Hand-over note: visit to an aerial survey operator

The customer surveys pipelines and quarries with its own crews. It runs its aircraft itself and pays for every repair. It has no runways, so it wants an electric, unmanned fixed-wing aircraft that takes off and lands vertically and cruises on its wing. We expect to build 100 a year.

**What it must do**
- Carry 5 kg. Their cameras have a foot 80 mm across with four M4 holes on a 50 mm square, and hang up to 90 mm below the belly. It must fly with or without a camera, without being rebalanced.
- Cruise for 3 hours on the wing with 3 kg aboard, at an average of 450 W. Their field power equipment is for 45.6 V nominal.
- Weigh 17 kg ready to fly without payload. Full take-off mass must stay under the 25 kg limit of their permit.
- Span no more than 3.2 m. Taken apart, no piece may be longer than 1.65 m, or it won't fit their vans.

**What it must stand**
- Outdoor work from -20 to 45 °C, with light rain.
- Gusts and pull-ups to 4 g.
- Landings at 1.5 m/s of sink with full payload, with some drift, on wet grass where feet slide and on asphalt where they grip.

**Repairs**
Crews work in pairs with hand tools. They want to change a motor, a wing or the tail in the field, and to order only what broke. They also want the power cut off for certain before anyone reaches near a propeller.

**Money**
The works cost should stay under €9,000 complete, with the tooling paid off within the first 200 aircraft. At our volume that leaves little for moulds and little for skilled hand work.

## Design

I start from the heaviest case: 24.5 kg at take-off, or 240 N, just inside the permit. That leaves 19.5 kg for the empty aircraft, and I will have to defend that figure against the 17 kg asked.

**Hovering for minutes, cruising for hours**

Tilting rotors would save motors, but they put a loaded mechanism where a bad landing breaks it. A tail-sitter stands tall in gusts with a camera under it. I choose four fixed lift rotors and a separate pusher. The lift motors are dead weight in cruise, but nothing tilts and each drive is changed alone.

Each lift rotor carries 60 N in hover. With a 584 mm propeller the ideal power is 60^1.5 / √(2 × 1.225 × 0.268) = 574 W. At 60% overall efficiency, four take 3.8 kW, or 84 A at 45.6 V. A 400 mm propeller would need 584/400 as much, about 122 A. Full thrust is 125 N a motor, twice the hover load. Torque follows thrust, so the 3.8 N·m peak at 125 N becomes 1.8 N·m in hover, against 2.1 rated. These are direct-drive outrunners with no gearbox to service.

The motors hang under their booms, so the wake leaves without striking boom or pod. Each leans 2.5° against the wing's 1.2° dihedral. The net 1.3° adds 0.012 N·m of yaw per newton of thrust to the 0.03 from propeller torque.

The rotors' midpoint is 664 mm behind the nose, and the payload plate is centred there too. A camera whose weight is centred there adds equally to all four rotors. The two 22.8 V, 32 Ah packs sit ahead of the wing against a fixed stop, which sets the balance.

**A wing that comes off in two pieces**

The wing tapers from a 375 mm chord at the centre to 184 mm at the upturned tips, about 0.82 m² without them. At a lift coefficient of 1.3 it stalls at √(2 × 240 / (1.225 × 0.82 × 1.3)) = 19 m/s fully loaded, so the rotors should run until 23 m/s.

Each wing slides onto two carbon joiners and is held by two flush draw latches. At 4 g half the lift is 481 N, acting about 0.55 m outside the joint: 264 N·m. If the 24.8 × 21 mm main joiner took it all, it would see 264,000 / 728 = 363 MPa. I order roll-wrapped tube on a bending test, not a catalogue value.

The cost aim settles the skins. Laminated sandwich shells would be lighter, by my estimate 2.5 kg over the aircraft, but they need moulds and hours of hand lay-up each. I vacuum-form PC-ABS instead: 0.9 mm on the wing, 1.3 mm on hull and deck. Hull and deck part at their widest line and lean in, so they leave the mould. Wing skins this thin would buckle alone, so routed foam cores back them between laser-cut birch ribs. Printed strips lap the nose seam from inside.

PC-ABS moves about 3 mm a metre against carbon between -20 and 20 °C. Each wing spar is therefore bonded only at the two boom ribs and slides elsewhere.

A bonded winglet would cost the whole wing when it breaks, so four M2.5 screws hold each one, two in either skin. At 4 g it lifts about 23 N, 65 mm outside them. With the skins 24 mm apart that is 23 × 65 / 24 = 62 N, or 31 N a screw. The dab of sealant on the aileron's wire is cut before a winglet is drawn off, and a new dab must hold the wire in the next one before flight.

The complicated ends (nose cap, tail cone, winglets and control surfaces) are sintered in PA12. At 100 a year that needs no moulds, and it gives me latch pockets, bosses and ribs in one piece. Its price is more weight than a laminate.

**Booms that carry thrust and wires**

A boom is a bent aluminium tube, 25.4 × 1.6 mm, with a carbon arm in each end. Two M5 screws through the wing hold it. With 125 N at the front motor, the moment at the front post's face is 125 × 511 = 64 N·m, or 95 MPa. The pins pass through the tube's sides, near its neutral axis in bending. The slot for the motor leads is in the top, where the stress is high, so a rolled doubler is bonded over it.

Motor mounts are milled, since they combine a plate, a lead slot and a hollow plug for the arm. Four M4 screws free a motor; it slides 20 mm outward from its socket and drops out.

**The tail and its foot**

I put the pusher at the end of a removable tail cone, with a shallow V-tail on top. Carrying the tail on the lift booms would make every boom change a trimming job. The V is only 9.8°, so sin 9.8° = 17% of a ruddervator's force acts sideways. The aircraft turns by banking, and a fixed fin keeps it straight.

The largest control load is the aileron's: at 34 m/s, which I set as the speed limit, with a moment coefficient of 0.3, 708 Pa × 0.586 m × 0.0566² m² × 0.3 = 0.4 N·m. The servos are rated at just that, and give 1.1 N·m at their peak. All four sit on screwed covers and have their own plugs.

The fin is also the rear foot. In a drifting landing the cone passes 470 N forward, about 260 N·m at its joint. The cone slides on a 40 mm carbon spigot and bears in two hubs 109 mm apart, so the rear one takes about 2.4 kN if the latches do nothing. A full bulkhead spreads that into the skin. A dowel stops rotation and two latches hold the cone on.

**Landing on grass and on asphalt**

Both front legs are one bow of tempered 42CrMo4, 3.04 mm thick, rocking between rubber pads in two saddles. It springs whether the feet slide or grip. For 787 N up and 293 N inward at one foot, the moment at the saddle is 787 × 135.4 − 293 × 179.3 = 54 N·m. On a section 40 mm wide that is 880 MPa, against about 1,350 MPa yield at 45 HRC. A bow of 4.76 mm would be (4.76/3.04)³ = 3.8 times as stiff and land about twice as hard. As it is, I reckon with 9.2 g, which puts 451 N on the payload plate.

**Power that can be seen to be off**

The packs meet in series only through a red plug under the nose, between the front rotors' discs and about 200 mm from each. Pulling it opens the bus. Heavy leads are bolted to a board with fuses and current sensing. All five motors at peak would draw 330 A, so the autopilot holds the sum to 300 A. Keyed plugs at the wings, booms and tail mate as the joints close. The lift controllers hang on finned covers under the wings, which are to cool them. In hover no flight wind passes along the fins, so their temperature there on a 45 °C day has to be worked out.

The order of assembly follows access. Frames, trays and board go into the hull before the deck closes it. Wings close over their ribs and cores. Boom harnesses are drawn through open tubes before the shells go on. Batteries, hatch and propellers come late, and the arming plug last.

**Against the brief**

- Span: met as drawn, 3.192 m at 20 °C. At 45 °C the wing skins add about 5 mm: 3.192 + 0.005 = 3.197 m. Winglets that end 3 mm further out would then be 3 mm over. The 3 mm left must also cover the build tolerances of both wings, which I have yet to set.
- Longest piece: met, a wing at about 1.47 m. The booms need their propellers off or turned across.
- Payload: the M4 pattern and the 90 mm opening take the camera's foot: met. The balance with and without a camera is to be tested on scales. The belly is 166 mm up there; an estimated 63 mm of leg stroke leaves 103 mm for a 90 mm camera, to be tested.
- Empty mass: missed, 19.5 kg against 17. That is the price of formed and printed shells. Laminated ones would save 2.5 kg, which reaches 17 only without the contactor and stronger latches added below; will the buyer pay for their moulds and lay-up? Take-off mass: to be tested on scales; I estimate 24.5 kg, with only 0.5 kg in hand for those parts.
- Endurance: missed in a whole flight, to be tested on the wing alone. The packs hold 2 × 22.8 × 32 = 1,459 Wh, or 3.2 h at 450 W. At 22 m/s and 65% efficiency that power allows 13 N of drag, a lift-to-drag ratio near 17, which is demanding. With two minutes of hover, a transition and 15% in reserve, 2.4 h remain. Three hours need (1,350 + 127 + 32) / 0.85 = 1,775 Wh, so 39 Ah packs, about 1.3 kg heavier: over 25 kg at take-off unless the shells are laminated, and then 18.3 kg empty, plus the parts added below. Lying 270 mm ahead of the payload's middle, they would pull the balance 1.3 × 270 / 18.3 = 19 mm forward, so the body must be laid out anew round them. Will the buyer take at least 1.3 kg over the 17 asked?
- Voltage: met, 45.6 V.
- 4 g: to be tested on a loaded wing.
- Landing at 1.5 m/s: missed at one piece, the rest to be tested. I estimate 660 N on the harder pulled tail latch, rated at 400 N. The spigot takes the bending without it, at 260,000 / 1,166 = 223 MPa, but only the latches keep the cone from sliding off, so crews must inspect them after a hard landing. The tail needs latches good for 1,000 N, half as much again as I estimate, and room for them. Each keeper needs more than its one screw, whose insert would press on the PA12 with 660 / (3.5 × 4) = 47 MPa, about its strength.
- Temperature and light rain: to be tested. Hatch and screw wells are sealed, but the motors are open below. Lithium polymer packs give less energy and current at -20 °C, so I must find how warm they have to be at take-off.
- Field repairs: motors, wings, booms and tail come off with latches and screws: met in layout, times to be tested. Ordering only what broke: missed for bonded pieces, since a torn skin costs a whole wing; will the buyer accept whole assemblies there? The winglets are screwed on and ordered alone.
- Power cut-off: missed in part. The arming plug cuts every drive, but the hand that pulls it passes between the front rotors' discs. So a contactor must cut the bus before a hand goes there, to pull the plug or to put it in, from a pull key at a wing tip, clear of all discs; its room, its mass and the key's hold in flight have to be worked out. A contactor can weld shut, so no hand may go in until the beacon on the tail collar, seen lit before the key is pulled, stays dark. With the plug out the beacon is dark anyway, so before the plug goes in the contactor needs a check of its own, which the design still lacks.
- Cost: not costed, so neither the €9,000 nor tooling paid off within 200 aircraft is shown; both sums must be done before release. Formed skins, laser-cut ribs, printed ends and bought tubes all serve it.

With a blade hanging down, the pusher's tip clears level ground by 272 − 254 = 18 mm, too little for grass. So a sensor reads the angle of its shaft, and its controller parks the blades level before landing; their hold in wind is to be tested. After a change of motor the crew turns the blades level with the arming plug out, and the controller stores that angle at the next start.

**Still open**

The model that follows doesn't yet have the larger packs, the laminated shells, the stronger tail latches with their keepers, or the contactor with its pull key and its own check.

Its release for series waits until the buyer has answered, the changes are made, the tests above are passed and the cost is worked out.

design.py (build123d, millimetres) builds the pieces and their assembly, and ends with product, the parts list, where each made piece names the folder of its shop programs. Its other words: bodies: what moves as one, the first standing still; joins: how the copies of a body hold; joints: a tree, each at 0 in the pose drawn; loops: pins that close a linkage; cables: drawn only; order: each copy with the way it comes from, and how far; show: about six seconds of the product at work; carries: the load of its use; yearly: how many are made in a year; spec: the ratings, loads, sizes and flows of such a product; drives: what moves each axis; tools: tool points with their payload; balances: it walks, flies, swims or balances. Part 1 of 5:

FILE: design.py
"""Electric VTOL fixed-wing aircraft: four lift rotors, a tail pusher, ailerons and ruddervators.

x runs along the left wing, y aft from the nose tip, z up from the floor.
"""
from collections import namedtuple
from functools import cache
from math import asin, atan, ceil, cos, copysign, degrees, exp, hypot, pi, radians, sin, sqrt, tan

from build123d import *


GLUE, SEAM = 0.1, 0.09  # bond lines; each half of a formed shell stops SEAM short of the parting
PLY, THICK_PLY, HEAVY_PLY = 3, 4, 6
COVER_T = 1.21  # aluminium covers of the servo bays
PRINT_WALL, THIN_WALL, LEAD_IN = 1.2, 0.9, 0.8
INSERT_D, INSERT_BOSS = 3.5, 7.5  # M2.5 inserts take the screws of all covers, latches and winglets
SMALL_CLEAR, M3_CLEAR, M4_CLEAR, M5_CLEAR = 2.9, 3.4, 4.5, 5.5

# ---- Body
SPLIT_Z = 262  # hull and deck meet at the widest line
# y, half width, bottom, top, widest line, fullness above, fullness below (2 is an ellipse)
BODY = (
    (0, 6, 239, 251, 245, 2, 2), (8, 19, 232, 260, 246, 2, 2), (20, 31, 226, 270, 249, 1.95, 2.1),
    (45, 50, 217, 289, 257, 1.9, 2.2), (75, 68, 207, 308, SPLIT_Z, 1.9, 2.3), (130, 93, 191, 338, SPLIT_Z, 1.9, 2.3),
    (220, 118, 175, 372, SPLIT_Z, 1.9, 2.3), (330, 132, 165, 394, SPLIT_Z, 2, 2.3), (450, 134, 161, 400, SPLIT_Z, 2.1, 2.3),
    (600, 121, 163, 391, SPLIT_Z, 2.1, 2.3), (750, 104, 174, 376, SPLIT_Z, 2.1, 2.3), (900, 87, 191, 362, SPLIT_Z, 2.1, 2.3),
    (1050, 69, 208, 347, SPLIT_Z, 2.1, 2.3), (1178, 56, 219, 334, SPLIT_Z, 2.1, 2.3), (1350, 44, 227, 318, 268, 2.1, 2.3),
    (1500, 38, 233, 310, 271, 2.1, 2.2), (1740, 32, 240, 304, 272, 2, 2), (1770, 32, 240, 304, 272, 2, 2),
)
DRAFT = 1.5  # both halves of a formed shell lean in from their seam
HULL_WALL, DECK_WALL, HATCH_WALL = 1.3, 1.3, 1
NOSE_Y, COLLAR_Y, JOINT_Y, CONE_END = 75, 1140, 1178, 1766  # the tail cone comes off at JOINT_Y
LAP = 13  # spigots of the nose cap, collar and winglets
BODY_LAP, BODY_BOND = 9, 0.22  # strips inside the body's seam reach so far into the hull and into the deck, on this bond line
PITOT_D, PITOT_OUT, PITOT_SEAT, PITOT_IN, NIPPLE_PITCH = 6.35, 148, 28, 46, 6
PITOT_SOCKET_D, PITOT_SOCKET_Y, PITOT_THREAD = 9, 4, (16, 24)  # the probe screws from ahead into a socket in the nose, on M5

HATCH = Pos(0, 110, 328) * Rot(3, 0, 0)  # the flat land that the hatch sits on
HATCH_GAP, GASKET_T, GASKET_W = 1.4, 2, 6  # the foam is squeezed 30%
BATTERY_OPENING = ((26, 42), (66, 110), (89, 175), (89, 395))  # half width and place along the land
AVIONICS_OPENING = ((74, 445), (42, 630), (24, 672))
OPENING_R = 12
HATCH_POSTS = ((426, 48), (701, 8))  # place along the land, height under the hatch's pad
HATCH_POST_D, HATCH_FLANGE_D, HATCH_FLANGE_T, HATCH_PAD_D = 8, 18, 3, 20
DIMPLE_AT, DIMPLE_R, DIMPLE_DEPTH = (57, 477), 17, 2  # finger dents in both shoulders of the hatch
THUMB_SCREW = (16, 4, 8)  # head across and high, length of its M4 thread
HATCH_POST_HOLE = (9, 13)  # depth of the M4 thread and of its drill
DOUBLER = (110, 36)  # under the land, round the tall front post
POST_LENGTHS = (HATCH_POSTS[0][1] + DECK_WALL + GLUE + PLY, HATCH_POSTS[1][1] + DECK_WALL)
TONGUE_W, TONGUE_LAP = 24, 5

# Frames, side plates and trays
FRONT_FRAME_Y, MAIN_FRAME_Y, REAR_FRAME_Y, SPIGOT_FRAME_Y = 263.5, 513.5, 831.5, 1046
BODY_BAYS = {"nose": (NOSE_Y + LAP, FRONT_FRAME_Y), "battery": (FRONT_FRAME_Y, MAIN_FRAME_Y), "avionics": (MAIN_FRAME_Y, REAR_FRAME_Y),
             "rear": (REAR_FRAME_Y, SPIGOT_FRAME_Y), "collar": (SPIGOT_FRAME_Y, COLLAR_Y - LAP)}
SIDE_X, TAB = 62.5, 20
SIDE_TABS = (226, 295)  # heights of the side plates' tabs
TRAY_Z, TRAY_NOSE, TRAY_HALF, TRAY_NECK, TRAY_TAB_X = 202, 188, 97, 78, 35
SHELF_Z, SHELF_TABS = 258, (550, 670, 790)
PAYLOAD_Y, PAYLOAD_Z, PAYLOAD_T, PAYLOAD_L, PAYLOAD_HOLES, PORT_D = 664, 196, 4.76, 120, 50, 90
PORT_POST_D, PORT_WELL_D, PORT_FLOOR = 11, 8.6, 3  # the port's cover, for flights without a payload
BATTERY = (86, 210, 80)  # 22.8 V, 32 Ah
BATTERY_HANDLE = (60, 18, 24, -14)  # webbing loop on each pack: across, high, wide, place
BATTERY_Y, STRAP_W, STRAP_T, STRAP_YS = 394, 20, 1, (325, 435)
BATTERY_STOP, BATTERY_STOP_Y = (150, 24), BATTERY_Y - (BATTERY[1] + THICK_PLY) / 2 - 0.3
BATTERY_PLUG, BATTERY_PLUG_X, BATTERY_PLUG_Z = (16, 34, 16), 26, 312  # QS8 plug
BOARD, BOARD_R, BOARD_Y, BOARD_HOLES, BOARD_LIFT = (104, 96, 2), 4, 604, (94, 86), 8
WIRE_PITCH = 14  # of a QS8's contacts
PACK_STUD, FEED_STUD, STUD_H, STUD_PITCH = 16, 13, 10, 20  # the heavy leads are bolted to square press-fit terminals: M8 of 320 A for the packs, M6 of 240 A for the feeds
PACK_PADS, FEED_PADS, PAYLOAD_PADS_Y, SMALL_PLUGS = (BATTERY_PLUG_X + WIRE_PITCH / 2, -39), (33, 24), -20, (13, 41)  # where the leads meet the board
STUD_PINS, STUD_PIN_PITCH, STUD_PIN_HOLE = {PACK_STUD: 6, FEED_STUD: 5}, 2.54, 1.475  # pins in a row
TERMINALS = [*((PACK_STUD, side * PACK_PADS[0], PACK_PADS[1]) for side in (1, -1)), *((FEED_STUD, side * STUD_PITCH / 2, PACK_PADS[1]) for side in (1, -1)),
             *((FEED_STUD, wing * (FEED_PADS[0] + side * STUD_PITCH / 2), FEED_PADS[1]) for wing in (1, -1) for side in (1, -1))]  # plus, then minus: packs, tail, left and right wing
GUARD_H, GUARD_FOOT, GUARD_PLAY, GUARD_CHUTE = 22, (8, 2), 0.8, (10, 12.5)  # walls stand over the terminals' screws, and run so far along the lugs of the front and the rear row
LEAD_SLOT_Y, LEAD_SLOT, DATA_HOLE = 543, (54, 26), (-14, 768)  # where leads pass down through the avionics tray
ARMING_Y, ARMING_D, ARMING_L = 118, 12, 16  # push switch under the nose
# The arming plug under the nose joins the packs in series. It is pulled forward and down; its leads leave the socket's back in line, and run under the battery tray
LINK_Y, LINK_Z, LINK_TILT, LINK_OPENING = 215, 182.5, 30, (191, 222)
LINK_FLANGE, LINK_SCREWS, LINK_SEAT_T = (51, 12, 2), 43, 6
LINK_LEADS_Z, LINK_LEADS_SLOT = (197, 192, 181.5), (26, 10)  # where they pass the front frame, the leg frames and the main frame
SATELLITE, FRONT_AERIAL, REAR_AERIAL = (50, 16), (215, 320), (900, 334)  # across and high; y and z of both seats
AERIAL_SEAT_D, AERIAL_T, STAND_D, AERIAL_LEAD_X = 46, 2, 14, 15
SLED, SLED_PLAY, SLED_SEAT = (54, 19), 0.3, 14  # across and high: the rear receiver slides in through the rear frame, and one screw under the hatch holds it
AIRSPEED, AIRSPEED_Y, AIRSPEED_Z = (24, 20, 14), 194, 270  # above the probe, so that its hoses drain forward
AUTOPILOT, AUTOPILOT_Y, PAD_T = (80, 60, 12), 724, 4

# Both legs are one bow that rocks between rubber pads, so that it springs whether the feet slide or grip. It is rated for 1.5 m/s of sink at 24.5 kg.
LEG_Y, LEG_Z, LEG_T, LEG_KNEE_W, LEG_FOOT_W = 372, 186, 3.04, 32, 15
LEG_ROOT_W, LEG_TAPER, LEG_TAPER_R = 40, (60, 84), 30  # inside the hull the bow is wider; where it starts and ends narrowing to the knees, and the blends there
LEG_KNEE, LEG_R, LEG_ANGLE, LEG_SHIN = 90, 66, 76, 132  # LEG_R is the inside radius
LEG_SADDLE_X, LEG_SADDLE, LEG_TENON_H, LEG_PLAY = 52, (9.53, LEG_ROOT_W + 17, 8), 8, 0.3  # thickness, length, and depth over the pad
LEG_PAD_T, LEG_PAD_GAP, LEG_EAR = 5, 4.2, (LEG_SADDLE_X - 9, 6, 4)  # the pads are squeezed 16%; place, length and height of the bow's ears
LEG_CLAMP, LEG_SCREWS, LEG_THREAD = (12, LEG_ROOT_W + 16, 4.76), LEG_ROOT_W + 8.8, (9, 12)  # depth of the M4 thread and of its drill
LEG_SLOT, LEG_COVER_L, LEG_COVER_POST = (236, LEG_KNEE_W + 6), 156, (9, 6.6, 2)  # the bow goes in through the belly; the post's size, well and floor
LEG_FRAME_YS = [LEG_Y + side * ((LEG_SADDLE[1] + THICK_PLY) / 2 + GLUE) for side in (-1, 1)]  # lead the landing load from the saddles into the tray and the hull
LEG_FRAME_HALF, LEG_FRAME_TOP = BATTERY[0] + 2, 252

# ---- Wing. Sizes along the span and chord count from the leading edge on the centre plane.
Foil = namedtuple("Foil", "length sweep root tip thick camber edge hinge")
WING_FOIL = Foil(length=1470, sweep=144, root=375, tip=184, thick=0.14, camber=8, edge=1.2, hinge=0.75)
CAMBER_PEAK = 0.45
DIHEDRAL, INCIDENCE = 1.2, 2
PANEL = Pos(0, 523, 306.5) * Rot(0, -DIHEDRAL, 0)
WING = PANEL * Rot(-INCIDENCE, 0, 0)
ROOT_X, SKIN = 140, 0.9
FAIRING_START, FAIRING_FILLET = 50, 5
WINGLET_R, WINGLET_SCREW_YS = 166, (205, 250)  # the tips stay inside 3.2 m at 45 C, when the skins have grown 5 mm; screws in both skins hold each winglet's spigot
WINGLET = ((0, 144, 328), (8, 149, 327), (16, 158, 328), (24, 174, 330), (32, 200, 335), (40, 243, 341), (46, 295, 346), (50, 342, 350))  # bend, leading and trailing edge

# Carbon tubes
Joiner = namedtuple("Joiner", "y z d bore reach")
MAIN_JOINER, REAR_JOINER = Joiner(668, 317.5, 25, 21, 534), Joiner(775, 309.5, 16, 14, 344)
SLEEVE_WALL, SLIDE = 1, 0.2  # the joiners are ground SLIDE under their sleeves' bore
JOINER_TIP = (8, 5)  # a tapered plug in each end of a joiner: its length, and how much it narrows
SPAR_Y, SPAR_Z, SPAR_D, SPAR_BORE, SPAR = 179, 5, 18, 15, (ROOT_X + 2, 1464)

BOOM_X, POST_W, POST_T = 511, 16, 12.7
BOOM_RIB_GAP = POST_W + 0.3
AILERON = (852, 1438)
AILERON_LIPS, FLAP_GAP, FLAP_WALL, WIRE_D, WEB_AHEAD = (4.5, 6), 1.5, 1, 2, 13
HINGE_RIB_X, LUG_H = 1145, 9
SERVO_FRAME = (80, 66)
# Ribs: station, thickness, and lightening or cable holes as (y, z, diameter)
Rib = namedtuple("Rib", "x t holes")
RIBS = {
    "root": Rib(ROOT_X + HEAVY_PLY / 2, HEAVY_PLY, ((48, 3, 20),)),
    "latch": Rib(205, PLY, ((54, 3, 20),)),
    "bay": Rib(335, PLY, ((68, 3, 20), (105, 6, 28))),
    "inner boom": Rib(BOOM_X - (BOOM_RIB_GAP + HEAVY_PLY) / 2, HEAVY_PLY, ((82, 3, 14), (246, 9, 7))),
    "outer boom": Rib(BOOM_X + (BOOM_RIB_GAP + HEAVY_PLY) / 2, HEAVY_PLY, ((84, 3, 14), (246, 9, 7))),
    "aileron": Rib(AILERON[0] - FLAP_GAP - PLY / 2, PLY, ((118, 4, 16), (149, 6, 23), (208, 8, 20), (244, 8, 14))),
    "servo": Rib(HINGE_RIB_X - SERVO_FRAME[0] - PLY - 2 * GLUE, PLY, ((146, 5, 17), (210, 7, 17), (242, 7, 13))),
    "hinge": Rib(HINGE_RIB_X, PLY, ((150, 5, 15), (210, 8, 17), (242, 7, 12))),
    "tip": Rib(AILERON[1] + FLAP_GAP + PLY / 2, PLY, ((206, 7, 13), (238, 7, 11))),
}
RIB_FACES = {name: (rib.x - rib.t / 2, rib.x + rib.t / 2) for name, rib in RIBS.items()}
NOSE_DEPTH, NOSE_STRIPS = 11, ("inner", "middle", "outer")  # strips lap the skins' seam from inside, back to this depth
DRAIN = (156, 122, 5)  # in the lower skin, under the latches

# Cores of rigid closed-cell PVC foam, 45 kg/m3, are bonded to both skins. These then wrinkle at 40 MPa; they carry 8 at 4 g, and 4 of shear under the booms' pitching.
# Over a lightening channel the lower skin buckles at 6 MPa; it carries 3 at -1.5 g.
# Each core has its span, and channels from below as (y at the inner end, y at the outer end, width, roof)
Core = namedtuple("Core", "start end channels")
CORE_END, SPAR_CHANNEL_D = 0.9, 19.05  # share of the chord; the spar slides in its channel
CORES = {
    "inner": Core(RIB_FACES["latch"][1], RIB_FACES["bay"][0], ((92, 98, 40, 19), (145, 145, 29, 26), (216.5, 216.5, 41, 19), (252, 252, 19, 17), (290, 290, 36, 8))),
    "controller": Core(RIB_FACES["bay"][1], RIB_FACES["inner boom"][0], ((98, 104, 36, 17), (145, 145, 29, 23), (222, 222, 86, 16), (277, 277, 32, 9))),
    "middle": Core(MAIN_JOINER.reach + 7, RIB_FACES["aileron"][0] - 6, ((124, 136, 44, 14), (213, 213, 30, 18), (246, 244, 14, 15), (278, 277, 32, 8))),
    "aileron": Core(RIB_FACES["aileron"][1], RIB_FACES["servo"][0], ((140, 146, 30, 12), (244, 210, 14, 14))),
    "servo": Core(RIB_FACES["servo"][1], RIB_FACES["hinge"][0], ((147, 149, 26, 11), (217, 217, 76, 12))),
    "tip": Core(RIB_FACES["hinge"][1], RIB_FACES["tip"][0], ((222, 222, 44, 13),)),
}

# Flush draw latches
FRONT_LATCH, REAR_LATCH = (97, 34), (291, 24)  # place along the chord, width
LATCH_L, KEEPER_L, LATCH_H, LATCH_FLOOR, LATCH_PLAY = 62, 19, 9, 1.2, 0.4
LATCH_SCREWS, KEEPER_SCREW, BEARER_W = (10, 57), -15.2, 30
TAIL_LATCH_Z = 283

# Blind-mate plugs at the wing roots, booms and tail cone, and a small one under the tail
PLUG, SMALL_PLUG, PLUG_FLOAT = (14, 42, 16), (8, 20, 9), 0.5
ROOT_PLUG_Y, ROOT_PLUG_Z, CABLE_PORT_D = 216, 7, 20

# Servos and their linkages
SERVO = (30, 35, 10)
SERVO_LUGS, SERVO_MID = 43, (20, -9.5)  # the middle of the case, from the arm's hub
SERVO_PLUG, SERVO_PLUG_AT, SERVO_INLET_X = (6.5, 8, 10), (-15, -22.5), -3  # each servo unplugs at its cover
SERVO_COVER, SERVO_WINDOW, SERVO_SCREWS, SERVO_BAY_X = (70, 57), (46, 55), (58, 43), 14
ROD_L, HORN_L, HORN_T, BALL_D, BALL_W, LINK_L, ROD_D, ROD_IN = 52, 20, 3, 4.8, 5, 16, 2.5, 7
AILERON_THROW, RUDDERVATOR_THROW = 20, 25
BUSH_D, BUSH_L, POWDER_SLOT = 4, 4, (24, 5)  # a bush at each horn takes the rod's force; each cell of a surface is emptied through its nose
AILERON_WIRE, RUDDERVATOR_WIRE_L, WIRE_RECESS = (RIB_FACES["aileron"][0] - 3, 1528), 432, (24, 6)  # the wires end under the tips, and draw out there

# Speed controllers
ESC, ESC_SCREWS = (74, 32, 13), 56
ESC_BAY_Y, ESC_FRAME_W, ESC_COVER, ESC_WINDOW, ESC_COVER_SCREWS, ESC_PITCH = 241, 100, (128, 86), (102, 74), (116, 72), 36
SLEEVE_NOTCH = (24, 10)
SINK_T, FIN_T = 2, 1.5  # both covers are finned heat sinks
ESC_FINS, CONE_FINS = ((3.25, 9.75, 16.25, 22.75, 33.25, 39.75, 46.25, 52.75), 14), ((4.5, 9.5, 19), 10)  # places to each side, height
CONE_BAY = Pos(0, 1350, 233) * Rot(2.2, 0, 0) * Rot(0, 0, 90)
CONE_COVER, CONE_WINDOW, CONE_COVER_SCREWS = (112, 42), (90, 35), (102, 28)

# ---- Booms. Sizes count from the middle of the beam.
BOOM = PANEL * Pos(BOOM_X, 141, -35.5)
ROTOR_Y, DROOP, KNEE_Y, KNEE_R = 546, 4.6, 166, 150
BEAM_D, BEAM_WALL, BEAM_END = 25.4, 1.6, 225
ARM_D, ARM_BORE, ARM_START = 22, 19, 176
POST_YS, POST_TOP, POST_RING, POST_BORE = (-29, 142), 27, 31, BEAM_D + 0.3
HARD_POINT = (BOOM_RIB_GAP + 2 * HEAVY_PLY, 15.875, 9.525)
BOOM_PLUG_Y, BOOM_PLUG_Z, CONTACT_PITCH = 75, 17, 6.5
BOOM_CONTACTS = [(k - 2.5) * CONTACT_PITCH for k in range(6)]  # in one row: three for the front motor, three for the rear one
BARREL_D, BARREL_OUT, BARREL_Z, BARREL_WINDOW = 5.8, 14, 40, (43, 8)  # the wing's socket takes its leads from the side, through the inner boom rib
BEAM_SLOT = (44, 8)  # the six leads go down into the beam side by side
BEAM_DOUBLER, DOUBLER_ARC = (96, 1.52), 160  # length and thickness, degrees round the beam
SADDLE, SADDLE_STOP = ((-10.5, 10.5), (35, 100), (9, 15.5)), (2, 3)  # the plug's seat on the beam, and the stops at its ends
SIDE_PEG, SIDE_PEG_D, SIDE_PEG_TOP = (4, 41), 5, 23  # stands outboard, so that a boom goes under its own wing only
PIN_D, PIN_L, ARM_PIN_Y, MOUNT_PIN_Z = 3, 6, 200, 13  # cross pins clock and place posts, arms and motor mounts
BOOM_LAP, POD_STRIP, KEEL_STRIP = 6, (455, 620), (-125, 170)  # strips inside the shells' seam where the tubes don't back it
CANT = 2.5  # the motors lean outward, against the dihedral, so that their thrust adds 0.012 N m a newton to the 0.03 of yaw from their torque
BOOM_WALL, POD_RIM, SCREW_WELL_D, POD_HOLE_D = 0.9, -48, 10, 10
# y, half width, depth under and height over the tube's axis, fullness
POD = ((420, 12.1, -12.1, 12.1, 2), (464, 20, -17, 16, 2.1), (504, 39, -31, 24, 2.3), (546, 46, -39, 29, 2.3),
       (589, 37, -31, 24, 2.2), (615, 24, -22, 15, 2.1), (628, 13, -13, 7, 2), (634, 4, -6, 1, 2))
PYLON = ((-290, 12.1, -12.1, 12.1, 2), (-225, 14.2, -14.2, 14.5, 2), (-166, 15.5, -15, 17, 2.1), (-110, 18, -17, 26, 2.2),
         (-50, 20, -19, 36, 2.3), (130, 20, -19, 36, 2.3), (185, 17.5, -17, 25, 2.2), (225, 14.5, -14.5, 16, 2), (290, 12.1, -12.1, 12.1, 2))
BOOM_ROWS = tuple((-y, *rest) for y, *rest in reversed(POD)) + PYLON + POD
MOUNT_D, MOUNT_T, MOUNT_HEAD, MOUNT_W, MOUNT_DROP = 44, 7, (39, 68), 24, 5.3
MOUNT_WELL_D, MOUNT_FLOOR = 8, 4  # the motor's screws are sunk in the plate
MOUNT_PLUG_L, MOUNT_BORE, MOUNT_EYE, MOUNT_FILLET = 26, 15, 12, 3.048
# Each lift motor plugs into a socket in its mount. Its short leads are potted in a boot, which keeps them off the bell and carries the plug
MOUNT_SLOT, MOUNT_SLOT_R, MOUNT_MOUTH = (17.5, 60), 6.35, 13  # the boot slides between the head's cheeks: across, and where the slot ends
POD_SOCKET, POD_PLUG = (MOUNT_BORE - 2 * GLUE, -6, 11), (12.6, -18, 2)  # across, start and end along the arm
MOTOR_SLIDE = 20  # a motor slides so far toward the pod's tip, and then drops out
BOOT_MOUTH, BOOT_Z, BOOT_TOP, BOOT_PAD, BOOT_LAP = (16.5, 6.5), -3.4, -1.5, (26, -8.5), 3  # inside, at the motor's base; the pad's width and lower edge

# ---- Motors and propellers
Motor = namedtuple("Motor", "d height stator stack")
LIFT_MOTOR, PUSHER_MOTOR = Motor(70, 38, 62, 16), Motor(64, 48, 56, 25)
MOTOR_PCD, MOTOR_BASE_T, PROP_SCREWS, PROP_PILOT = 32, 11, 20, 4
BASE_HOLE_D, BASE_HOLE_IN = 12, 10  # two holes in each base, so far inside its rim, pass air and the pusher's leads
LIFT_PROP, PUSHER_PROP = (584, 200, 46), (508, 300, 42)  # diameter, pitch, widest chord
HUB_D, HUB_T, PROP_PLATE_T = 32, 12, 3.04
BLADE = ((0.04, 0.5), (0.12, 0.68), (0.22, 0.95), (0.32, 1), (0.5, 0.9), (0.7, 0.7), (0.87, 0.48), (0.96, 0.32), (1, 0.12))  # radius and chord, as shares
FRONT_PROP_ANGLE, REAR_PROP_ANGLE = 44.5, -46.5
PUSHER_Z, CUP_D, CUP_L, CUP_WALL, CUP_FLANGE, CUP_SCREW_DEPTH, CUP_EYE = 272, 58, 16, 4, 2, 9, 16
LEAD_BUSH = (12.7, 11.1, CUP_WALL)  # keeps the pusher's leads off the cup's metal

# ---- Tail
TAIL_FOIL = Foil(length=445, sweep=167, root=257, tip=144, thick=0.11, camber=0, edge=0.6, hinge=0.7)
TAIL_DIHEDRAL, TAIL_INCIDENCE, TAIL_ROOT = 9.8, 2.6, 45
TAIL_APEX = Pos(0, 1470, 325)
TAIL = TAIL_APEX * Rot(0, -TAIL_DIHEDRAL, 0) * Rot(TAIL_INCIDENCE, 0, 0)
TAIL_TIP_R = 60
TAIL_TIP = ((0, 167, 311), (10, 173, 312), (20, 186, 314), (30, 206, 315), (40, 232, 317), (50, 272, 319), (57, 314, 320))
RUDDERVATOR, TAIL_HORN_X, TAIL_RIBS = (72, 420), 150, (110, 230, 330)
TAIL_SPAR_AT, TAIL_SPAR_D, TAIL_SPAR_BORE, TAIL_SPAR = 0.22, 10, 8, (15, 400)
TAIL_SEAT_Z, TAIL_PYLON, TAIL_SCREWS, TAIL_SCREW_Z, TAIL_PLUG_Y = 316, (1480, 225, 44), (1527, 1645), 335, 1590
COVE_GAP = 1  # round the ruddervator's nose and at its ends
SPIGOT_D, SPIGOT_BORE, SPIGOT_Z, SPIGOT_START, SPIGOT_END, CONE_PLUG_Z = 40, 38, 286, 1040, 1300, 242
# The spigot bears in two hubs of the cone's sleeve: at its mouth, and in a full bulkhead just ahead of the controller's bay.
REAR_BULKHEAD_Y, REAR_BULKHEAD_T, LEAD_WINDOW = SPIGOT_END - 8, 2.4, (36, 12)  # the leads pass under the sleeve
SPIGOT_HUB_D, SPIGOT_HUB_L, CONE_BORE = SPIGOT_D + 5, 10, SPIGOT_D + 0.3
DOWEL_D, DOWEL_L, DOWEL_AT = 6, 24, (38, JOINT_Y, 250)  # keeps the tail cone from turning on its spigot
DOWEL_SLOT = (DOWEL_D + 1.2, DOWEL_D + 0.2)  # along and across the radius
# The fin is the rear foot. At 24.5 kg and 1.5 m/s of sink it takes 1300 N, of which the cone carries 340 on to the body (460 if the main feet touch first).
CONE_WALLS, BULKHEAD_T = ((JOINT_Y, 1.4), (1400, 1.4), (CONE_END, 1.1)), 2  # y and wall
RING_YS, RING_T, RING_DEPTH = (1350, 1412, 1470, 1605), 1.4, 6  # ribs inside the cone
LATCH_RING_Y = JOINT_Y + LATCH_L + 1  # a ring as thick as a bulkhead, where the latches' pockets end
STRINGERS = ((0, 1.2, JOINT_Y, 1470), (36, 1.2, REAR_BULKHEAD_Y, 1527), (142, 3, LATCH_RING_Y, 1470))  # angle to each side of its top, thickness and ends; the lowest flank the controller's bay
FIN_FRAME_YS, FIN_FRAME_T, KEEL, FRAME_HOLE_D = (*TAIL_SCREWS, 1692), 2.4, (1470, 1720, 260), 18  # full frames and a keel web (its ends and top) stand on the fin
FIN = ((8, 1704, 1772), (25, 1678, 1767), (60, 1643, 1756), (150, 1566, 1727), (200, 1524, 1711), (252, 1484, 1696))  # z, leading and trailing edge
FIN_THICK = (0.19, 0.11)  # at the shoe and at the root
FIN_WALL, FIN_WEBS, FIN_VENTS, VENT_D, VENT_Z = 1.4, (0.19, 0.53, 0.66, 0.79), (0.11, 0.27, 0.47, 0.595, 0.84), 4.5, 26  # webs and powder holes, as shares of the chord
STRUT_D, STRUT_BORE, STRUT_L, STRUT_FOOT, STRUT_RAKE = 12, 10, 320, (1711, 24), 33  # a carbon strut runs up through the fin and across the cone
FIN_PEG_Y, FIN_PEG_D, SHOE_PEG_YS, SHOE_PEG_D = TAIL_SCREWS[1], 10, (1722, 1742), 4
PEG_PLAY = (0.2, 1)  # the front peg places a piece; the rear one has room
BEACON_Y, BEACON_Z, BEACON_D = 1159, 337, 20

UP = (Align.CENTER, Align.CENTER, Align.MIN)
DOWN = (Align.CENTER, Align.CENTER, Align.MAX)
ALONG_X, ALONG_Y, FLIP, ABOUT_FACE = Rot(0, 90, 0), Rot(-90, 0, 0), Rot(0, 180, 0), Rot(0, 0, 180)


# ---------------------------------------------------------------- places and curves
def at(frame, x=0, y=0, z=0):
    """A point of a frame."""
    return (frame * Pos(x, y, z)).position


def way(frame, x=0, y=0, z=0):
    """A direction of a frame."""
    return at(frame, x, y, z) - frame.position


def opposite(frame):
    """The frame on the right side that answers to one on the left."""
    o, x, z = frame.position, way(frame, x=1), way(frame, z=1)
    return Location(Plane((-o.X, o.Y, o.Z), x_dir=(x.X, -x.Y, -x.Z), z_dir=(-z.X, z.Y, z.Z)))


def both(*frames, turn=Location()):
    """Places on the left, then on the right; turn sets a piece that isn't alike on both sides of its own YZ plane."""
    return [*frames, *(opposite(f) * turn for f in frames)]


def grid(frame, dx, dy):
    return [frame * Pos(i * dx / 2, j * dy / 2) for i in (-1, 1) for j in (-1, 1)]


def mirrored(piece):
    with BuildPart() as right:
        add(piece)
        mirror(about=Plane.YZ, mode=Mode.REPLACE)
    return right.part


def between(rows, t):
    """The row at t, on curves that pass through the rows and never overshoot them."""
    def slope(k, i):
        rates = [(b[i] - a[i]) / (b[0] - a[0]) for a, b in zip(rows[max(k - 1, 0):k + 1], rows[max(k - 1, 0) + 1:k + 2])]
        return 2 * rates[0] * rates[-1] / (rates[0] + rates[-1]) if rates[0] * rates[-1] > 0 else 0

    k = min(max(sum(row[0] <= t for row in rows) - 1, 0), len(rows) - 2)
    a, b = rows[k:k + 2]
    h = b[0] - a[0]
    s = (t - a[0]) / h
    return [(1 + 2 * s) * (1 - s) ** 2 * a[i] + s * (1 - s) ** 2 * h * slope(k, i) + s * s * (3 - 2 * s) * b[i] + s * s * (s - 1) * h * slope(k + 1, i)
            for i in range(1, len(a))]


def steps(a, b, count):
    return [a + (b - a) * k / count for k in range(count + 1)]


def stations(rows, start, end, longest=45):
    """Where a loft through the rows takes its sections."""
    knots = [start, *(row[0] for row in rows if start + 3 < row[0] < end - 3), end]
    return [start, *(t for a, b in zip(knots, knots[1:]) for t in steps(a, b, max(2, ceil((b - a) / longest)))[1:])]


def shrunk(rows, y, wall):
    """The row at y, with its half width, bottom and top taken in by a wall."""
    row, ahead, behind = (between(rows, y + d) for d in (0, -0.5, 0.5))
    for i, inward in enumerate((-1, 1, -1)):
        row[i] += inward * wall * hypot(1, behind[i] - ahead[i])
    return row


def arch(y, middle, half, seam, height, fullness):
    """Half of a shell's section at y, from seam to seam; a negative height hangs down."""
    lean = tan(radians(DRAFT)) * abs(height)
    fine = [Vector(middle + half, y, seam)]
    for t in steps(0, pi, 200)[1:-1]:
        r = (abs(cos(t)) ** fullness + sin(t) ** fullness) ** (-1 / fullness)
        fine.append(Vector(middle + (half - lean * r * sin(t)) * r * cos(t), y, seam + height * r * sin(t)))
    fine.append(Vector(middle - half, y, seam))
    run = [0]
    for a, b in zip(fine, fine[1:]):
        run.append(run[-1] + (b - a).length)
    points = [fine[0]]
    for s in steps(0, run[-1], 10)[1:-1]:
        k = sum(r <= s for r in run) - 1
        points.append(fine[k] + (fine[k + 1] - fine[k]) * ((s - run[k]) / (run[k + 1] - run[k])))
    ends = [Vector(-lean, 0, sign * height).normalized() * (run[-1] / 10) for sign in (1, -1)]
    return Edge.make_spline([*points, fine[-1]], ends, parameters=list(range(11)), scale=False)


def closed(edge):
    return Wire([edge, Edge.make_line(edge @ 1, edge @ 0)])


def body_arch(y, wall, side):
    half, bottom, top, seam, above, below = shrunk(BODY, y, wall)
    return arch(y, 0, half, seam, (top if side > 0 else bottom) - seam, above if side > 0 else below)


def body_section(y, wall=0):
    return Wire([body_arch(y, wall, 1), body_arch(y, wall, -1)])


@cache
def body(start, end, wall=0, side=0, longest=45):
    """The body between two stations, taken in by a wall; side 1 or -1 is its upper or lower half."""
    return Solid.make_loft([closed(body_arch(y, wall, side)) if side else body_section(y, wall) for y in stations(BODY, start, end, longest)])


def flank(y, z, wall=0):
    """The body's half width at a height."""
    half, bottom, top, seam, above, below = shrunk(BODY, y, wall)
    height, n = (top - seam, above) if z > seam else (seam - bottom, below)
    return (half - tan(radians(DRAFT)) * abs(z - seam)) * max(1 - (abs(z - seam) / height) ** n, 0) ** (1 / n)


def level(x, y, wall, side):
    """The height of the body's skin above or below a point of the plan."""
    half, bottom, top, seam, above, below = shrunk(BODY, y, wall)
    height, n = (top - seam, above) if side > 0 else (bottom - seam, below)
    return seam + height * (1 - min(abs(x) / (half - tan(radians(DRAFT)) * abs(height) * 0.8), 1) ** n) ** (1 / n)


def slab(frame, x, y, z):
    """A block of a frame, by its three ranges."""
    return Solid.make_box(x[1] - x[0], y[1] - y[0], z[1] - z[0], Plane(frame * Pos(x[0], y[0], z[0])))


def about(size):
    return -size / 2, size / 2


def rod(frame, d, start, end):
    """A cylinder along a frame's z."""
    return Solid.make_cylinder(d / 2, end - start, Plane(frame * Pos(0, 0, start)))


def mouth(frame, d, place):
    """The lead-in of a bore that starts at a place on a frame's z."""
    return Solid.make_cone(d / 2 + 2 * LEAD_IN, d / 2, 2 * LEAD_IN, Plane(frame * Pos(0, 0, place - LEAD_IN)))


def symmetric(half_outline, radius=0):
    """A sketch from the corners of its right half."""
    with BuildSketch() as sketch:
        Polygon(*half_outline, *((-x, y) for x, y in reversed(half_outline)), align=None)
        if radius:
            fillet(sketch.vertices(), radius)
    return sketch.sketch


# ---------------------------------------------------------------- aerofoils
def planform(foil, x):
    """Leading edge and chord at a station."""
    return foil.sweep * x / foil.length, foil.root + (foil.tip - foil.root) * x / foil.length


def ordinate(foil, chord, s, side):
    """NACA four-digit section with a blunt trailing edge: height at the share s of the chord; side 0 is the mean line."""
    half = 5 * foil.thick * chord * (0.2969 * sqrt(s) - 0.126 * s - 0.3516 * s ** 2 + 0.2843 * s ** 3 - 0.1036 * s ** 4) + foil.edge * s
    reach = CAMBER_PEAK if s < CAMBER_PEAK else 1 - CAMBER_PEAK
    return foil.camber * (1 - ((s - CAMBER_PEAK) / reach) ** 2) + side * half


def surface(foil, x, y, side):
    lead, chord = planform(foil, x)
    return ordinate(foil, chord, min(max((y - lead) / chord, 0), 1), side)


def foil_side(foil, lead, chord, side, wall=0, end=1):
    """Points of one side, from the leading edge aft, taken in by a wall (a size, or a function of y and z), to a share of the chord or, with None, to the trailing edge's wall."""
    points, end = [], end or 1 - wall / chord
    for t in steps(0, 1, 14):
        s = end * (1 - cos(t * pi / 2))
        y, z = lead + s * chord, ordinate(foil, chord, s, side)
        normal = Vector(0, side * (ordinate(foil, chord, s + 1e-5, side) - z), -side * 1e-5 * chord).normalized() if s else Vector(0, 1, 0)
        points.append(Vector(0, y, z) + normal * (wall(y, z) if callable(wall) else wall))
    return points


def foil_wire(frame, foil, lead, chord, wall=0, end=1):
    upper, lower = (foil_side(foil, lead, chord, side, wall, end) for side in (1, -1))
    points = [at(frame, *p) for p in upper[::-1] + lower[1:]]
    return closed(Edge.make_spline(points, parameters=list(range(len(points)))))


def panel(foil, start, stop, wall=0, end=1):
    """The straight part of a wing between two stations."""
    return Solid.make_loft([foil_wire(Pos(x, 0, 0), foil, *planform(foil, x), wall, end) for x in steps(start, stop, 2)])


def upturned_tip(foil, rows, radius, angles, wall=0, end=1):
    """The tip, which bends up on a radius while it sweeps back and thins."""
    sections = []
    for angle in angles:
        lead, trail = between(rows, angle)
        share = (trail - lead) / foil.tip
        thin = foil._replace(camber=foil.camber * share, edge=0.5 + (foil.edge - 0.5) * share, thick=foil.thick * (1 - 0.25 * angle / rows[-1][0]))
        sections.append(foil_wire(Pos(foil.length, 0, radius) * Rot(0, -angle, 0) * Pos(0, 0, -radius), thin, lead, trail - lead, wall, end))
    return Solid.make_loft(sections)


def chord_line(foil, share, x):
    """A frame on the mean line at a share of the chord, with its x along the span."""
    lead, chord = planform(foil, x)
    swept = atan((foil.sweep + share * (foil.tip - foil.root)) / foil.length)
    return Pos(x, lead + share * chord, ordinate(foil, chord, share, 0)) * Rot(0, 0, degrees(swept))


def hinge(foil, x):
    return chord_line(foil, foil.hinge, x)


def height_in(foil, frame, x, y, side):
    """Height of the skin over a point of a level frame."""
    p = at(frame, x, y)
    return surface(foil, p.X, p.Y, side) - p.Z


def underside(foil, frame, size, lift):
    """A flat seat that lies just inside the lower skin: its height over the frame, and its tilt about x."""
    (x0, x1), (y0, y1) = about(size[0]), about(size[1])
    tilt = (height_in(foil, frame, 0, y1, -1) - height_in(foil, frame, 0, y0, -1)) / size[1]
    return lift + max(height_in(foil, frame, x, y, -1) - tilt * y for x in (x0, x1) for y in steps(y0, y1, 4)), degrees(atan(tilt))


Linkage = namedtuple("Linkage", "hinge servo bay horn rod")


def linkage(foil, horn_x, lift):
    """Frames of a servo, its bay, the horn and the push rod. Arm and horn are a parallelogram."""
    pivot = hinge(foil, horn_x)
    seat, tilt = underside(foil, pivot * Pos(SERVO_BAY_X, SERVO_MID[1] - ROD_L), SERVO_FRAME, lift)
    rise = degrees(asin(-(seat - SERVO_MID[1] * tan(radians(tilt)) + SERVO[2] / 2) / ROD_L))
    servo = pivot * Rot(rise, 0, 0) * Pos(0, -ROD_L) * Rot(tilt - rise, 0, 0)
    push_rod = servo * Pos(-(HORN_T + BALL_W) / 2, 0, -HORN_L) * Rot(rise - tilt, 0, 0)
    return Linkage(pivot, servo, servo * Pos(SERVO_BAY_X, SERVO_MID[1], -SERVO[2] / 2), pivot * Rot(tilt, 0, 0), push_rod)


def latch_frame(y):
    """On the wing's upper skin at the root joint."""
    x = ROOT_X + LATCH_L / 3
    slope = (surface(WING_FOIL, x, y + 10, 1) - surface(WING_FOIL, x, y - 10, 1)) / 20
    return Pos(ROOT_X, y, surface(WING_FOIL, x, y, 1)) * Rot(degrees(atan(slope)), 0, 0)


def winglet_seat(y, side):
    """On the upper or lower skin over the winglet's spigot, with its z outward."""
    x = WING_FOIL.length - LAP / 2
    on_skin = lambda dx, dy: Vector(x + dx, y + dy, surface(WING_FOIL, x + dx, y + dy, side))
    along, aft = on_skin(1, 0) - on_skin(-1, 0), on_skin(0, 1) - on_skin(0, -1)
    return Location(Plane(on_skin(0, 0), x_dir=along, z_dir=along.cross(aft) * side))


def tail_latch_frame():
    """On the flank at the tail cone's joint, with its x aft."""
    on_skin = lambda dy, dz: Vector(flank(JOINT_Y + dy, TAIL_LATCH_Z + dz), JOINT_Y + dy, TAIL_LATCH_Z + dz)
    aft, up = on_skin(LATCH_L, 0) - on_skin(0, 0), on_skin(0, 10) - on_skin(0, -10)
    return Location(Plane(on_skin(0, 0), x_dir=aft, z_dir=aft.cross(up)))


def esc_bay_frame():
    inboard, outboard = RIB_FACES["bay"][1], RIB_FACES["inner boom"][0]
    middle = Pos((inboard + outboard) / 2, ESC_BAY_Y)
    seat, tilt = underside(WING_FOIL, middle, (0, ESC_FRAME_W), SKIN + GLUE)
    rise = (surface(WING_FOIL, outboard, ESC_BAY_Y, -1) - surface(WING_FOIL, inboard, ESC_BAY_Y, -1)) / (outboard - inboard)
    return middle * Pos(0, 0, seat + 0.1) * Rot(0, -degrees(atan(rise)), 0) * Rot(tilt, 0, 0)


def joiner_axis(joiner):
    """In the aircraft's frame, with its z along the left wing."""
    return Pos(0, joiner.y, joiner.z) * ALONG_X


def canted(mount, turn):
    """A motor mount, turned about its arm: 1 for a clockwise rotor, -1 for an anticlockwise one."""
    return mount * ARM_SEAT * Rot(0, 0, turn * CANT) * ARM_SEAT.inverse()


def spine(y):
    """Height of the boom's axis, which droops beyond both knees."""
    return -max(abs(y) - KNEE_Y, 0) * tan(radians(DROOP))


# Frames in the wing, the tail and the boom
AILERON_LINK = linkage(WING_FOIL, HINGE_RIB_X - PLY / 2 - GLUE - SERVO_FRAME[0] / 2 - SERVO_BAY_X, SKIN + GLUE)
RUDDERVATOR_LINK = linkage(TAIL_FOIL, TAIL_HORN_X, COVER_T - 0.4)
WING_LATCHES = [(latch_frame(y), width) for y, width in (FRONT_LATCH, REAR_LATCH)]
TAIL_LATCH, ESC_BAY = tail_latch_frame(), esc_bay_frame()
WINGLET_SCREWS = [winglet_seat(y, side) for side in (1, -1) for y in WINGLET_SCREW_YS]
ESC_FRAME_L = RIB_FACES["inner boom"][0] - RIB_FACES["bay"][1] - 4 * GLUE
ROOT_PLUG = Pos(ROOT_X, ROOT_PLUG_Y, ROOT_PLUG_Z)
BOOM_IN_WING = WING.inverse() * BOOM
BOOM_PLUG = Pos(0, BOOM_PLUG_Y, BOOM_PLUG_Z + PLUG[0]) * Rot(0, 90, 0)
BOOM_SLOT = Pos(0, BOOM_PLUG_Y) * Rot(0, 0, 90)  # with its x along the beam
CONE_PLUG = Pos(0, JOINT_Y, CONE_PLUG_Z) * Rot(0, 0, 90)
TAIL_PLUG = Pos(0, TAIL_PLUG_Y, TAIL_SEAT_Z) * Rot(0, -90, 0)
ARM_SEAT = Pos(0, MOUNT_HEAD[1], -MOUNT_DROP) * Rot(DROOP - 90, 0, 0)  # in the motor mount, with its z along the arm
FRONT_MOUNT = Pos(0, -ROTOR_Y, spine(ROTOR_Y - MOUNT_HEAD[1]) + MOUNT_DROP)
MOUNTS = [FRONT_MOUNT, ABOUT_FACE * FRONT_MOUNT]
CANTED_MOUNTS = [[canted(mount, side * turn) for mount, turn in zip(MOUNTS, (1, -1))] for side in (1, -1)]  # in the left boom, in the right one
ARM_L = (ROTOR_Y - MOUNT_HEAD[1] - ARM_START) / cos(radians(DROOP))
ARM_PIN_Z = (ROTOR_Y - MOUNT_HEAD[1] - ARM_PIN_Y) / cos(radians(DROOP))
ARM_PINS = [Pos(0, 0, z) * ALONG_X for z in (MOUNT_PIN_Z, ARM_PIN_Z)]  # in the arm, with their z outward
BEAM_PINS = [*(Pos(0, y) * ALONG_X for y in POST_YS), *(mount * ARM_SEAT * ARM_PINS[1] for mount in MOUNTS)]
SPIGOT_AXIS = Pos(0, 0, SPIGOT_Z) * ALONG_Y
DOWEL = Pos(*DOWEL_AT) * ALONG_Y * Rot(0, 0, degrees(atan((SPIGOT_Z - DOWEL_AT[2]) / DOWEL_AT[0])))  # with its x away from the spigot
CUP = Pos(0, CONE_END + CUP_FLANGE, PUSHER_Z) * ALONG_Y
CUP_SCREWS = [Pos(0, 0, -CUP_FLANGE - CUP_SCREW_DEPTH) * Rot(0, 0, a) * ALONG_X for a in range(45, 360, 90)]
CUP_SCREW_SEAT = PUSHER_MOTOR.d / 2 - 0.5
MOTOR_HOLES = [Rot(0, 0, a) * Pos(MOTOR_PCD / 2, 0) for a in range(45, 360, 90)]
CUP_CABLE = (PUSHER_MOTOR.stator / 2 - BASE_HOLE_IN, 0, LEAD_BUSH[0] + 2 * GLUE)  # x, y and diameter of the leads' hole, in line with one in the motor's base
ARMING = Pos(0, ARMING_Y, between(BODY, ARMING_Y)[1]) * Rot(degrees(atan(between(BODY, ARMING_Y + 1)[1] - between(BODY, ARMING_Y)[1])), 0, 0)
LINK_PLUG = Pos(0, LINK_Y, LINK_Z) * Rot(0, 0, -90) * Rot(0, LINK_TILT, 0)
LINK_SEATS = [LINK_PLUG * Pos(-LINK_FLANGE[2], side * LINK_SCREWS / 2) * ALONG_X for side in (-1, 1)]
SLED_SCREW = Pos(0, REAR_JOINER.y, REAR_AERIAL[1] - AERIAL_T)
FIN_STRUT = Pos(0, *STRUT_FOOT) * Rot(STRUT_RAKE, 0, 0)
FIN_PEG = Pos(0, FIN_PEG_Y, between(BODY, FIN_PEG_Y)[1]) * Rot(STRUT_RAKE, 0, 0)
SERVO_SOCKET = Pos(*SERVO_PLUG_AT, SERVO_PLUG[2] / 2 + GLUE)  # in the servo's bay
PORT_SCREWS = [Pos(side * PAYLOAD_HOLES / 2, PAYLOAD_Y + side * PAYLOAD_HOLES / 2, PAYLOAD_Z) for side in (-1, 1)]
LEG = Pos(0, LEG_Y, LEG_Z)
LEG_SADDLES = both(LEG * Pos(LEG_SADDLE_X, 0))
LEG_CLAMP_Z = -LEG_T - LEG_PAD_GAP

LEG_CLAMPS = [saddle * Pos(0, 0, LEG_CLAMP_Z - LEG_CLAMP[2]) for saddle in LEG_SADDLES]
LEG_TOE = Pos(LEG_KNEE, 0, -LEG_T - LEG_R) * Rot(0, LEG_ANGLE, 0) * Pos(LEG_SHIN, 0, LEG_R + LEG_T / 2)
FOOT = Pos(at(LEG * LEG_TOE).X, LEG_Y)


# ---------------------------------------------------------------- body
def under_land(drop):
    return slab(HATCH, about(400), (-100, 1200), (-300, -drop))


def cable_port():
    """Where the wing's leads leave the body."""
    plug = at(WING * ROOT_PLUG)
    return Pos(0, plug.Y, plug.Z) * ALONG_X


def flank_holes():
    """Axes and diameters of the holes for the two sleeves and the wing's leads."""
    return [*((joiner_axis(j), j.d + 2 * SLEEVE_WALL + 3 * GLUE) for j in (MAIN_JOINER, REAR_JOINER)), (cable_port(), CABLE_PORT_D)]


def hull_openings():
    """The payload port, the slot for the legs' bow and the arming plug's opening, in plan."""
    with BuildSketch() as openings:
        with Locations((0, PAYLOAD_Y)):
            Circle(PORT_D / 2)
        with Locations((0, LEG_Y)):
            RectangleRounded(*LEG_SLOT, 4)
            RectangleRounded(LEG_COVER_L, LEG_SADDLE[1], 3.5)
        with Locations((0, sum(LINK_OPENING) / 2)):
            RectangleRounded(LINK_FLANGE[0] + 2, LINK_OPENING[1] - LINK_OPENING[0], 4)
    return openings.sketch


def land_openings():
    return [symmetric(outline, OPENING_R) for outline in (BATTERY_OPENING, AVIONICS_OPENING)]


def make_hull():
    with BuildPart() as hull:
        add(body(NOSE_Y + GLUE, COLLAR_Y - GLUE, 0, -1))
        split(bisect_by=Plane.XY.offset(SPLIT_Z - SEAM), keep=Keep.BOTTOM)
        add(body(NOSE_Y, COLLAR_Y + 1, HULL_WALL, -1), mode=Mode.SUBTRACT)
        extrude(hull_openings(), amount=SPLIT_Z - 20, dir=(0, 0, 1), mode=Mode.SUBTRACT)
        add(rod(ARMING, ARMING_D + GLUE, -2, 5), mode=Mode.SUBTRACT)
    return hull.part


def make_deck():
    with BuildPart() as deck:
        add(body(NOSE_Y + GLUE, COLLAR_Y - GLUE, 0, 1) & under_land(0))
        split(bisect_by=Plane.XY.offset(SPLIT_Z + SEAM), keep=Keep.TOP)
        add(body(NOSE_Y, COLLAR_Y + 1, DECK_WALL, 1) & under_land(DECK_WALL), mode=Mode.SUBTRACT)
        with BuildSketch(Plane(HATCH)):
            add(land_openings())
            with Locations(*((0, y) for y, _ in HATCH_POSTS)):
                Circle(HATCH_POST_D / 2 + GLUE)
        extrude(amount=3, both=True, mode=Mode.SUBTRACT)
        add([rod(axis, d, -150, 150) for axis, d in flank_holes()], mode=Mode.SUBTRACT)
    return deck.part


def seam_strip(bay):
    """Laps the seam of hull and deck between two frames; turned over, it serves the other side."""
    start, end = BODY_BAYS[bay][0] + PLY / 2 + GLUE, BODY_BAYS[bay][1] - PLY / 2 - GLUE

    def section(y):
        arcs = []
        for wall in (HULL_WALL + BODY_BOND, HULL_WALL + BODY_BOND + PRINT_WALL):
            edge = min(flank(y, SPLIT_Z + side * BODY_LAP, wall) for side in (-1, 1))
            arcs.append(Edge.make_three_point_arc((edge, y, -BODY_LAP), (flank(y, SPLIT_Z, wall), y, 0), (edge, y, BODY_LAP)))
        return Wire([*arcs, *(Edge.make_line(arcs[0] @ t, arcs[1] @ t) for t in (0, 1))])

    with BuildPart() as strip:
        add(Solid.make_loft([section(y) for y in steps(start, end, 16)]))
    return strip.part


def make_nose_seam_strip():
    return seam_strip("nose")


def make_battery_seam_strip():
    return seam_strip("battery")


def make_avionics_seam_strip():
    return seam_strip("avionics")


def make_rear_seam_strip():
    return seam_strip("rear")


def make_collar_seam_strip():
    return seam_strip("collar")


def make_port_cover():
    """Shuts the payload port, flush with the belly, on two of the payload's own threads."""
    belly = lambda wall: body(PAYLOAD_Y - PORT_D, PAYLOAD_Y + PORT_D, wall, -1)
    with BuildPart() as cover:
        add(rod(Pos(0, PAYLOAD_Y), PORT_D - 1.2, 0, PAYLOAD_Z) - belly(PRINT_WALL))
        add([rod(place, PORT_POST_D, -60, 0) for place in PORT_SCREWS])
        add(belly(0), mode=Mode.INTERSECT)
        for place in PORT_SCREWS:
            add([rod(place, PORT_WELL_D, -60, -PORT_FLOOR), rod(place, M4_CLEAR, -60, 1)], mode=Mode.SUBTRACT)
    return cover.part


def make_leg_cover():
    """Shuts the belly under the legs' bow; it is screwed to both clamps."""
    belly, (post, well, floor) = lambda wall: body(LEG_Y - LEG_SADDLE[1], LEG_Y + LEG_SADDLE[1], wall, -1), LEG_COVER_POST
    with BuildPart() as cover:
        with BuildSketch():
            with Locations((0, LEG_Y)):
                RectangleRounded(LEG_COVER_L - 1.2, LEG_SADDLE[1] - 1.2, 3)
        extrude(amount=LEG_Z)
        add(belly(PRINT_WALL), mode=Mode.SUBTRACT)
        add([rod(place, post, -20, 0) for place in LEG_CLAMPS])
        add(belly(0), mode=Mode.INTERSECT)
        for place in LEG_CLAMPS:
            add([rod(place, well, -20, -floor), rod(place, M3_CLEAR, -20, 1)], mode=Mode.SUBTRACT)
    return cover.part


def make_arming_mount():
    """Bonded between tray and hull. The arming socket is screwed to its back wall from outside, and its hood keeps spray out of the nose."""
    seat, across, high = -LINK_FLANGE[2], LINK_FLANGE[0] + 2, BATTERY_PLUG[2] + 1
    ahead, behind = (at(LINK_PLUG, x, 0, high / 2 + PRINT_WALL) for x in (14, seat - LINK_SEAT_T + 1))
    with BuildPart() as mount:
        with BuildSketch(Plane.YZ):
            Polygon((ahead.Y, ahead.Z), (behind.Y, behind.Z), (behind.Y, TRAY_Z - GLUE), (ahead.Y, TRAY_Z - GLUE), align=None)
        extrude(amount=across / 2 + 2, both=True)
        add(slab(Location(), about(across), (ahead.Y - 1, behind.Y + 1), (0, TRAY_Z - GLUE - PRINT_WALL)), mode=Mode.SUBTRACT)
        add(slab(LINK_PLUG, (seat - LINK_SEAT_T, 40), about(across + 4), about(high + 4)))
        add(body(LINK_OPENING[0] - 30, FRONT_FRAME_Y, HULL_WALL + GLUE, -1), mode=Mode.INTERSECT)
        add([slab(LINK_PLUG, (seat, 50), about(across), (-high, high / 2)), plug_window(LINK_PLUG, BATTERY_PLUG, -20, 0, 2 * GLUE),
             *(rod(place, INSERT_D, -LINK_SEAT_T - 1, 1) for place in LINK_SEATS)], mode=Mode.SUBTRACT)
    return mount.part


def make_aerial_stand():
    """Lifts the front satellite receiver over the packs, and carries the airspeed sensor."""
    (y, top), foot = FRONT_AERIAL, TRAY_Z + THICK_PLY
    with BuildPart() as stand:
        with Locations((0, y, foot), (0, y, top - AERIAL_T)):
            Cylinder(AERIAL_SEAT_D / 2, AERIAL_T, align=UP)
        with Locations((0, y, foot)):
            Cone(STAND_D, STAND_D / 2, 16, align=UP)
            Cylinder(STAND_D / 2, top - foot, align=UP)
        add(slab(Location(), about(AIRSPEED[0]), (AIRSPEED_Y - AIRSPEED[1] / 2, y), (AIRSPEED_Z - 3, AIRSPEED_Z)))
        with Locations((0, y, top)):
            Hole(STAND_D / 2 - PRINT_WALL)
        with Locations((AERIAL_LEAD_X, y, top)):
            Hole(4, AERIAL_T)
    return stand.part


def make_aerial_sled():
    """Holds the rear satellite receiver under the deck, far from the radio and the pusher's leads; it draws forward and out through the hatch."""
    (y, top), (width, height), nose = REAR_AERIAL, SLED, REAR_JOINER.y - SLED_SEAT / 2
    floor, end = top - AERIAL_T, y + SATELLITE[0] / 3
    with BuildPart() as sled:
        with BuildSketch(Plane.YZ):
            Polygon((nose, floor), (end, floor), (end, top + 2), (REAR_FRAME_Y + 8, floor + height), (REAR_FRAME_Y - 8, floor + height), (nose, top + 2), align=None)
        extrude(amount=width / 2, both=True)
        add(slab(Location(), about(width - 2 * PRINT_WALL), (nose, end), (top, top + height)), mode=Mode.SUBTRACT)
        with Locations(*((0, REAR_FRAME_Y + side * 25, top) for side in (-1, 1))):
            Hole(width / 2 - 8)
        with Locations((0, y, top)):
            Hole(SATELLITE[0] / 5)
        add(rod(SLED_SCREW, SMALL_CLEAR, -1, AERIAL_T + 1), mode=Mode.SUBTRACT)
    return sled.part


def make_sled_seat():
    """Bonded on the rear sleeve; it takes the sled's screw."""
    with BuildPart() as seat:
        add([slab(SLED_SCREW, about(SLED_SEAT), about(SLED_SEAT), (-16, -11)), rod(SLED_SCREW, INSERT_BOSS + 1, -12, 0)])
        add([rod(joiner_axis(REAR_JOINER), REAR_JOINER.d + 2 * (SLEEVE_WALL + GLUE), -SLED_SEAT, SLED_SEAT), rod(SLED_SCREW, INSERT_D, -6, 1)], mode=Mode.SUBTRACT)
    return seat.part


def make_terminal_guard():
    """Gives each of the board's heavy terminals a cell of its own, whose walls also keep its lug from turning. The board's screws hold it."""
    (foot_d, foot_t), wall = GUARD_FOOT, PRINT_WALL
    front, rear = PACK_PADS[1] + PACK_STUD / 2 + GUARD_PLAY, FEED_PADS[1] - FEED_STUD / 2 - GUARD_PLAY  # the cells' backs
    cells = [(x, size + 2 * GUARD_PLAY, *((front, y - GUARD_CHUTE[0]) if y < 0 else (rear, y + GUARD_CHUTE[1]))) for size, x, y in TERMINALS]
    half = FEED_PADS[0] + (STUD_PITCH + FEED_STUD) / 2 + GUARD_PLAY + wall
    with BuildPart() as guard:
        for x, width, back, mouth_y in cells:
            add(slab(Pos(x, 0), about(width + 2 * wall), sorted((back + copysign(wall, back - mouth_y), mouth_y)), (0, GUARD_H)))
        add([slab(Location(), about(2 * half), ys, (0, 2 * foot_t)) for ys in ((front, front + wall), (rear - wall, rear))])
        for side in (-1, 1):
            add(slab(Location(), sorted((side * half, side * (half - wall))), about(BOARD_HOLES[1]), (0, 2 * foot_t)))
        with GridLocations(*BOARD_HOLES, 2, 2):
            Box(2 * half - BOARD_HOLES[0], foot_d, foot_t, align=UP)
            Hole(M3_CLEAR / 2)
        add([slab(Pos(x, 0), about(width), sorted((back, mouth_y)), (0, GUARD_H)) for x, width, back, mouth_y in cells], mode=Mode.SUBTRACT)
    return guard.part


def hatch_form(wall, base):
    """The body above its land with two screw pads and two finger dents, taken in by a wall, in the land's frame."""
    on_skin = lambda dx, dy: Vector(DIMPLE_AT[0] + dx, DIMPLE_AT[1] + dy, level(DIMPLE_AT[0] + dx, DIMPLE_AT[1] + dy, 0, 1))
    outward = (on_skin(1, 0) - on_skin(-1, 0)).cross(on_skin(0, 1) - on_skin(0, -1)).normalized()
    with BuildPart() as form:
        add(HATCH.inverse() * body(NOSE_Y, 960, wall, 1))
        for y, height in HATCH_POSTS:
            with Locations((0, y, height + HATCH_WALL - wall)):
                Cone(HATCH_PAD_D / 2 + 7 - wall / 2, HATCH_PAD_D / 2 - wall / 2, 7, align=DOWN)
        with Locations(*both(HATCH.inverse() * Pos(on_skin(0, 0) + outward * (DIMPLE_R - DIMPLE_DEPTH)) * ALONG_Y)):
            Sphere(DIMPLE_R + wall, rotation=(0, 0, -90), mode=Mode.SUBTRACT)
        split(bisect_by=Plane.XY.offset(base), keep=Keep.TOP)
    return form.part


def make_hatch():
    with BuildPart() as hatch:
        add(hatch_form(0, HATCH_GAP))
        add(hatch_form(HATCH_WALL, 0), mode=Mode.SUBTRACT)
        with Locations(*((0, y, height) for y, height in HATCH_POSTS)):
            Cylinder(M4_CLEAR / 2, 10, mode=Mode.SUBTRACT)
    return hatch.part


def make_hatch_gasket():
    rim = (HATCH.inverse() * body(NOSE_Y, 960, 0, 1)).split(Plane.XY.offset(HATCH_GAP), Keep.TOP).faces().filter_by(Plane.XY)[0].outer_wire()
    rim = Pos(0, 0, -HATCH_GAP) * rim
    spots = [(rim @ t, (rim % t).cross(Vector(0, 0, 1))) for t in steps(0, 1, 90)[:-1]]
    inward = copysign(1, spots[0][1].dot(rim.center(CenterOf.BOUNDING_BOX) - spots[0][0]))
    outer, inner = (Wire([Edge.make_spline([p + n * (inward * inset) for p, n in spots], periodic=True)]) for inset in (-0.5, GASKET_W))
    with BuildPart() as gasket:
        extrude(Face(outer, [inner]), amount=GASKET_T, dir=(0, 0, 1))
    return gasket.part
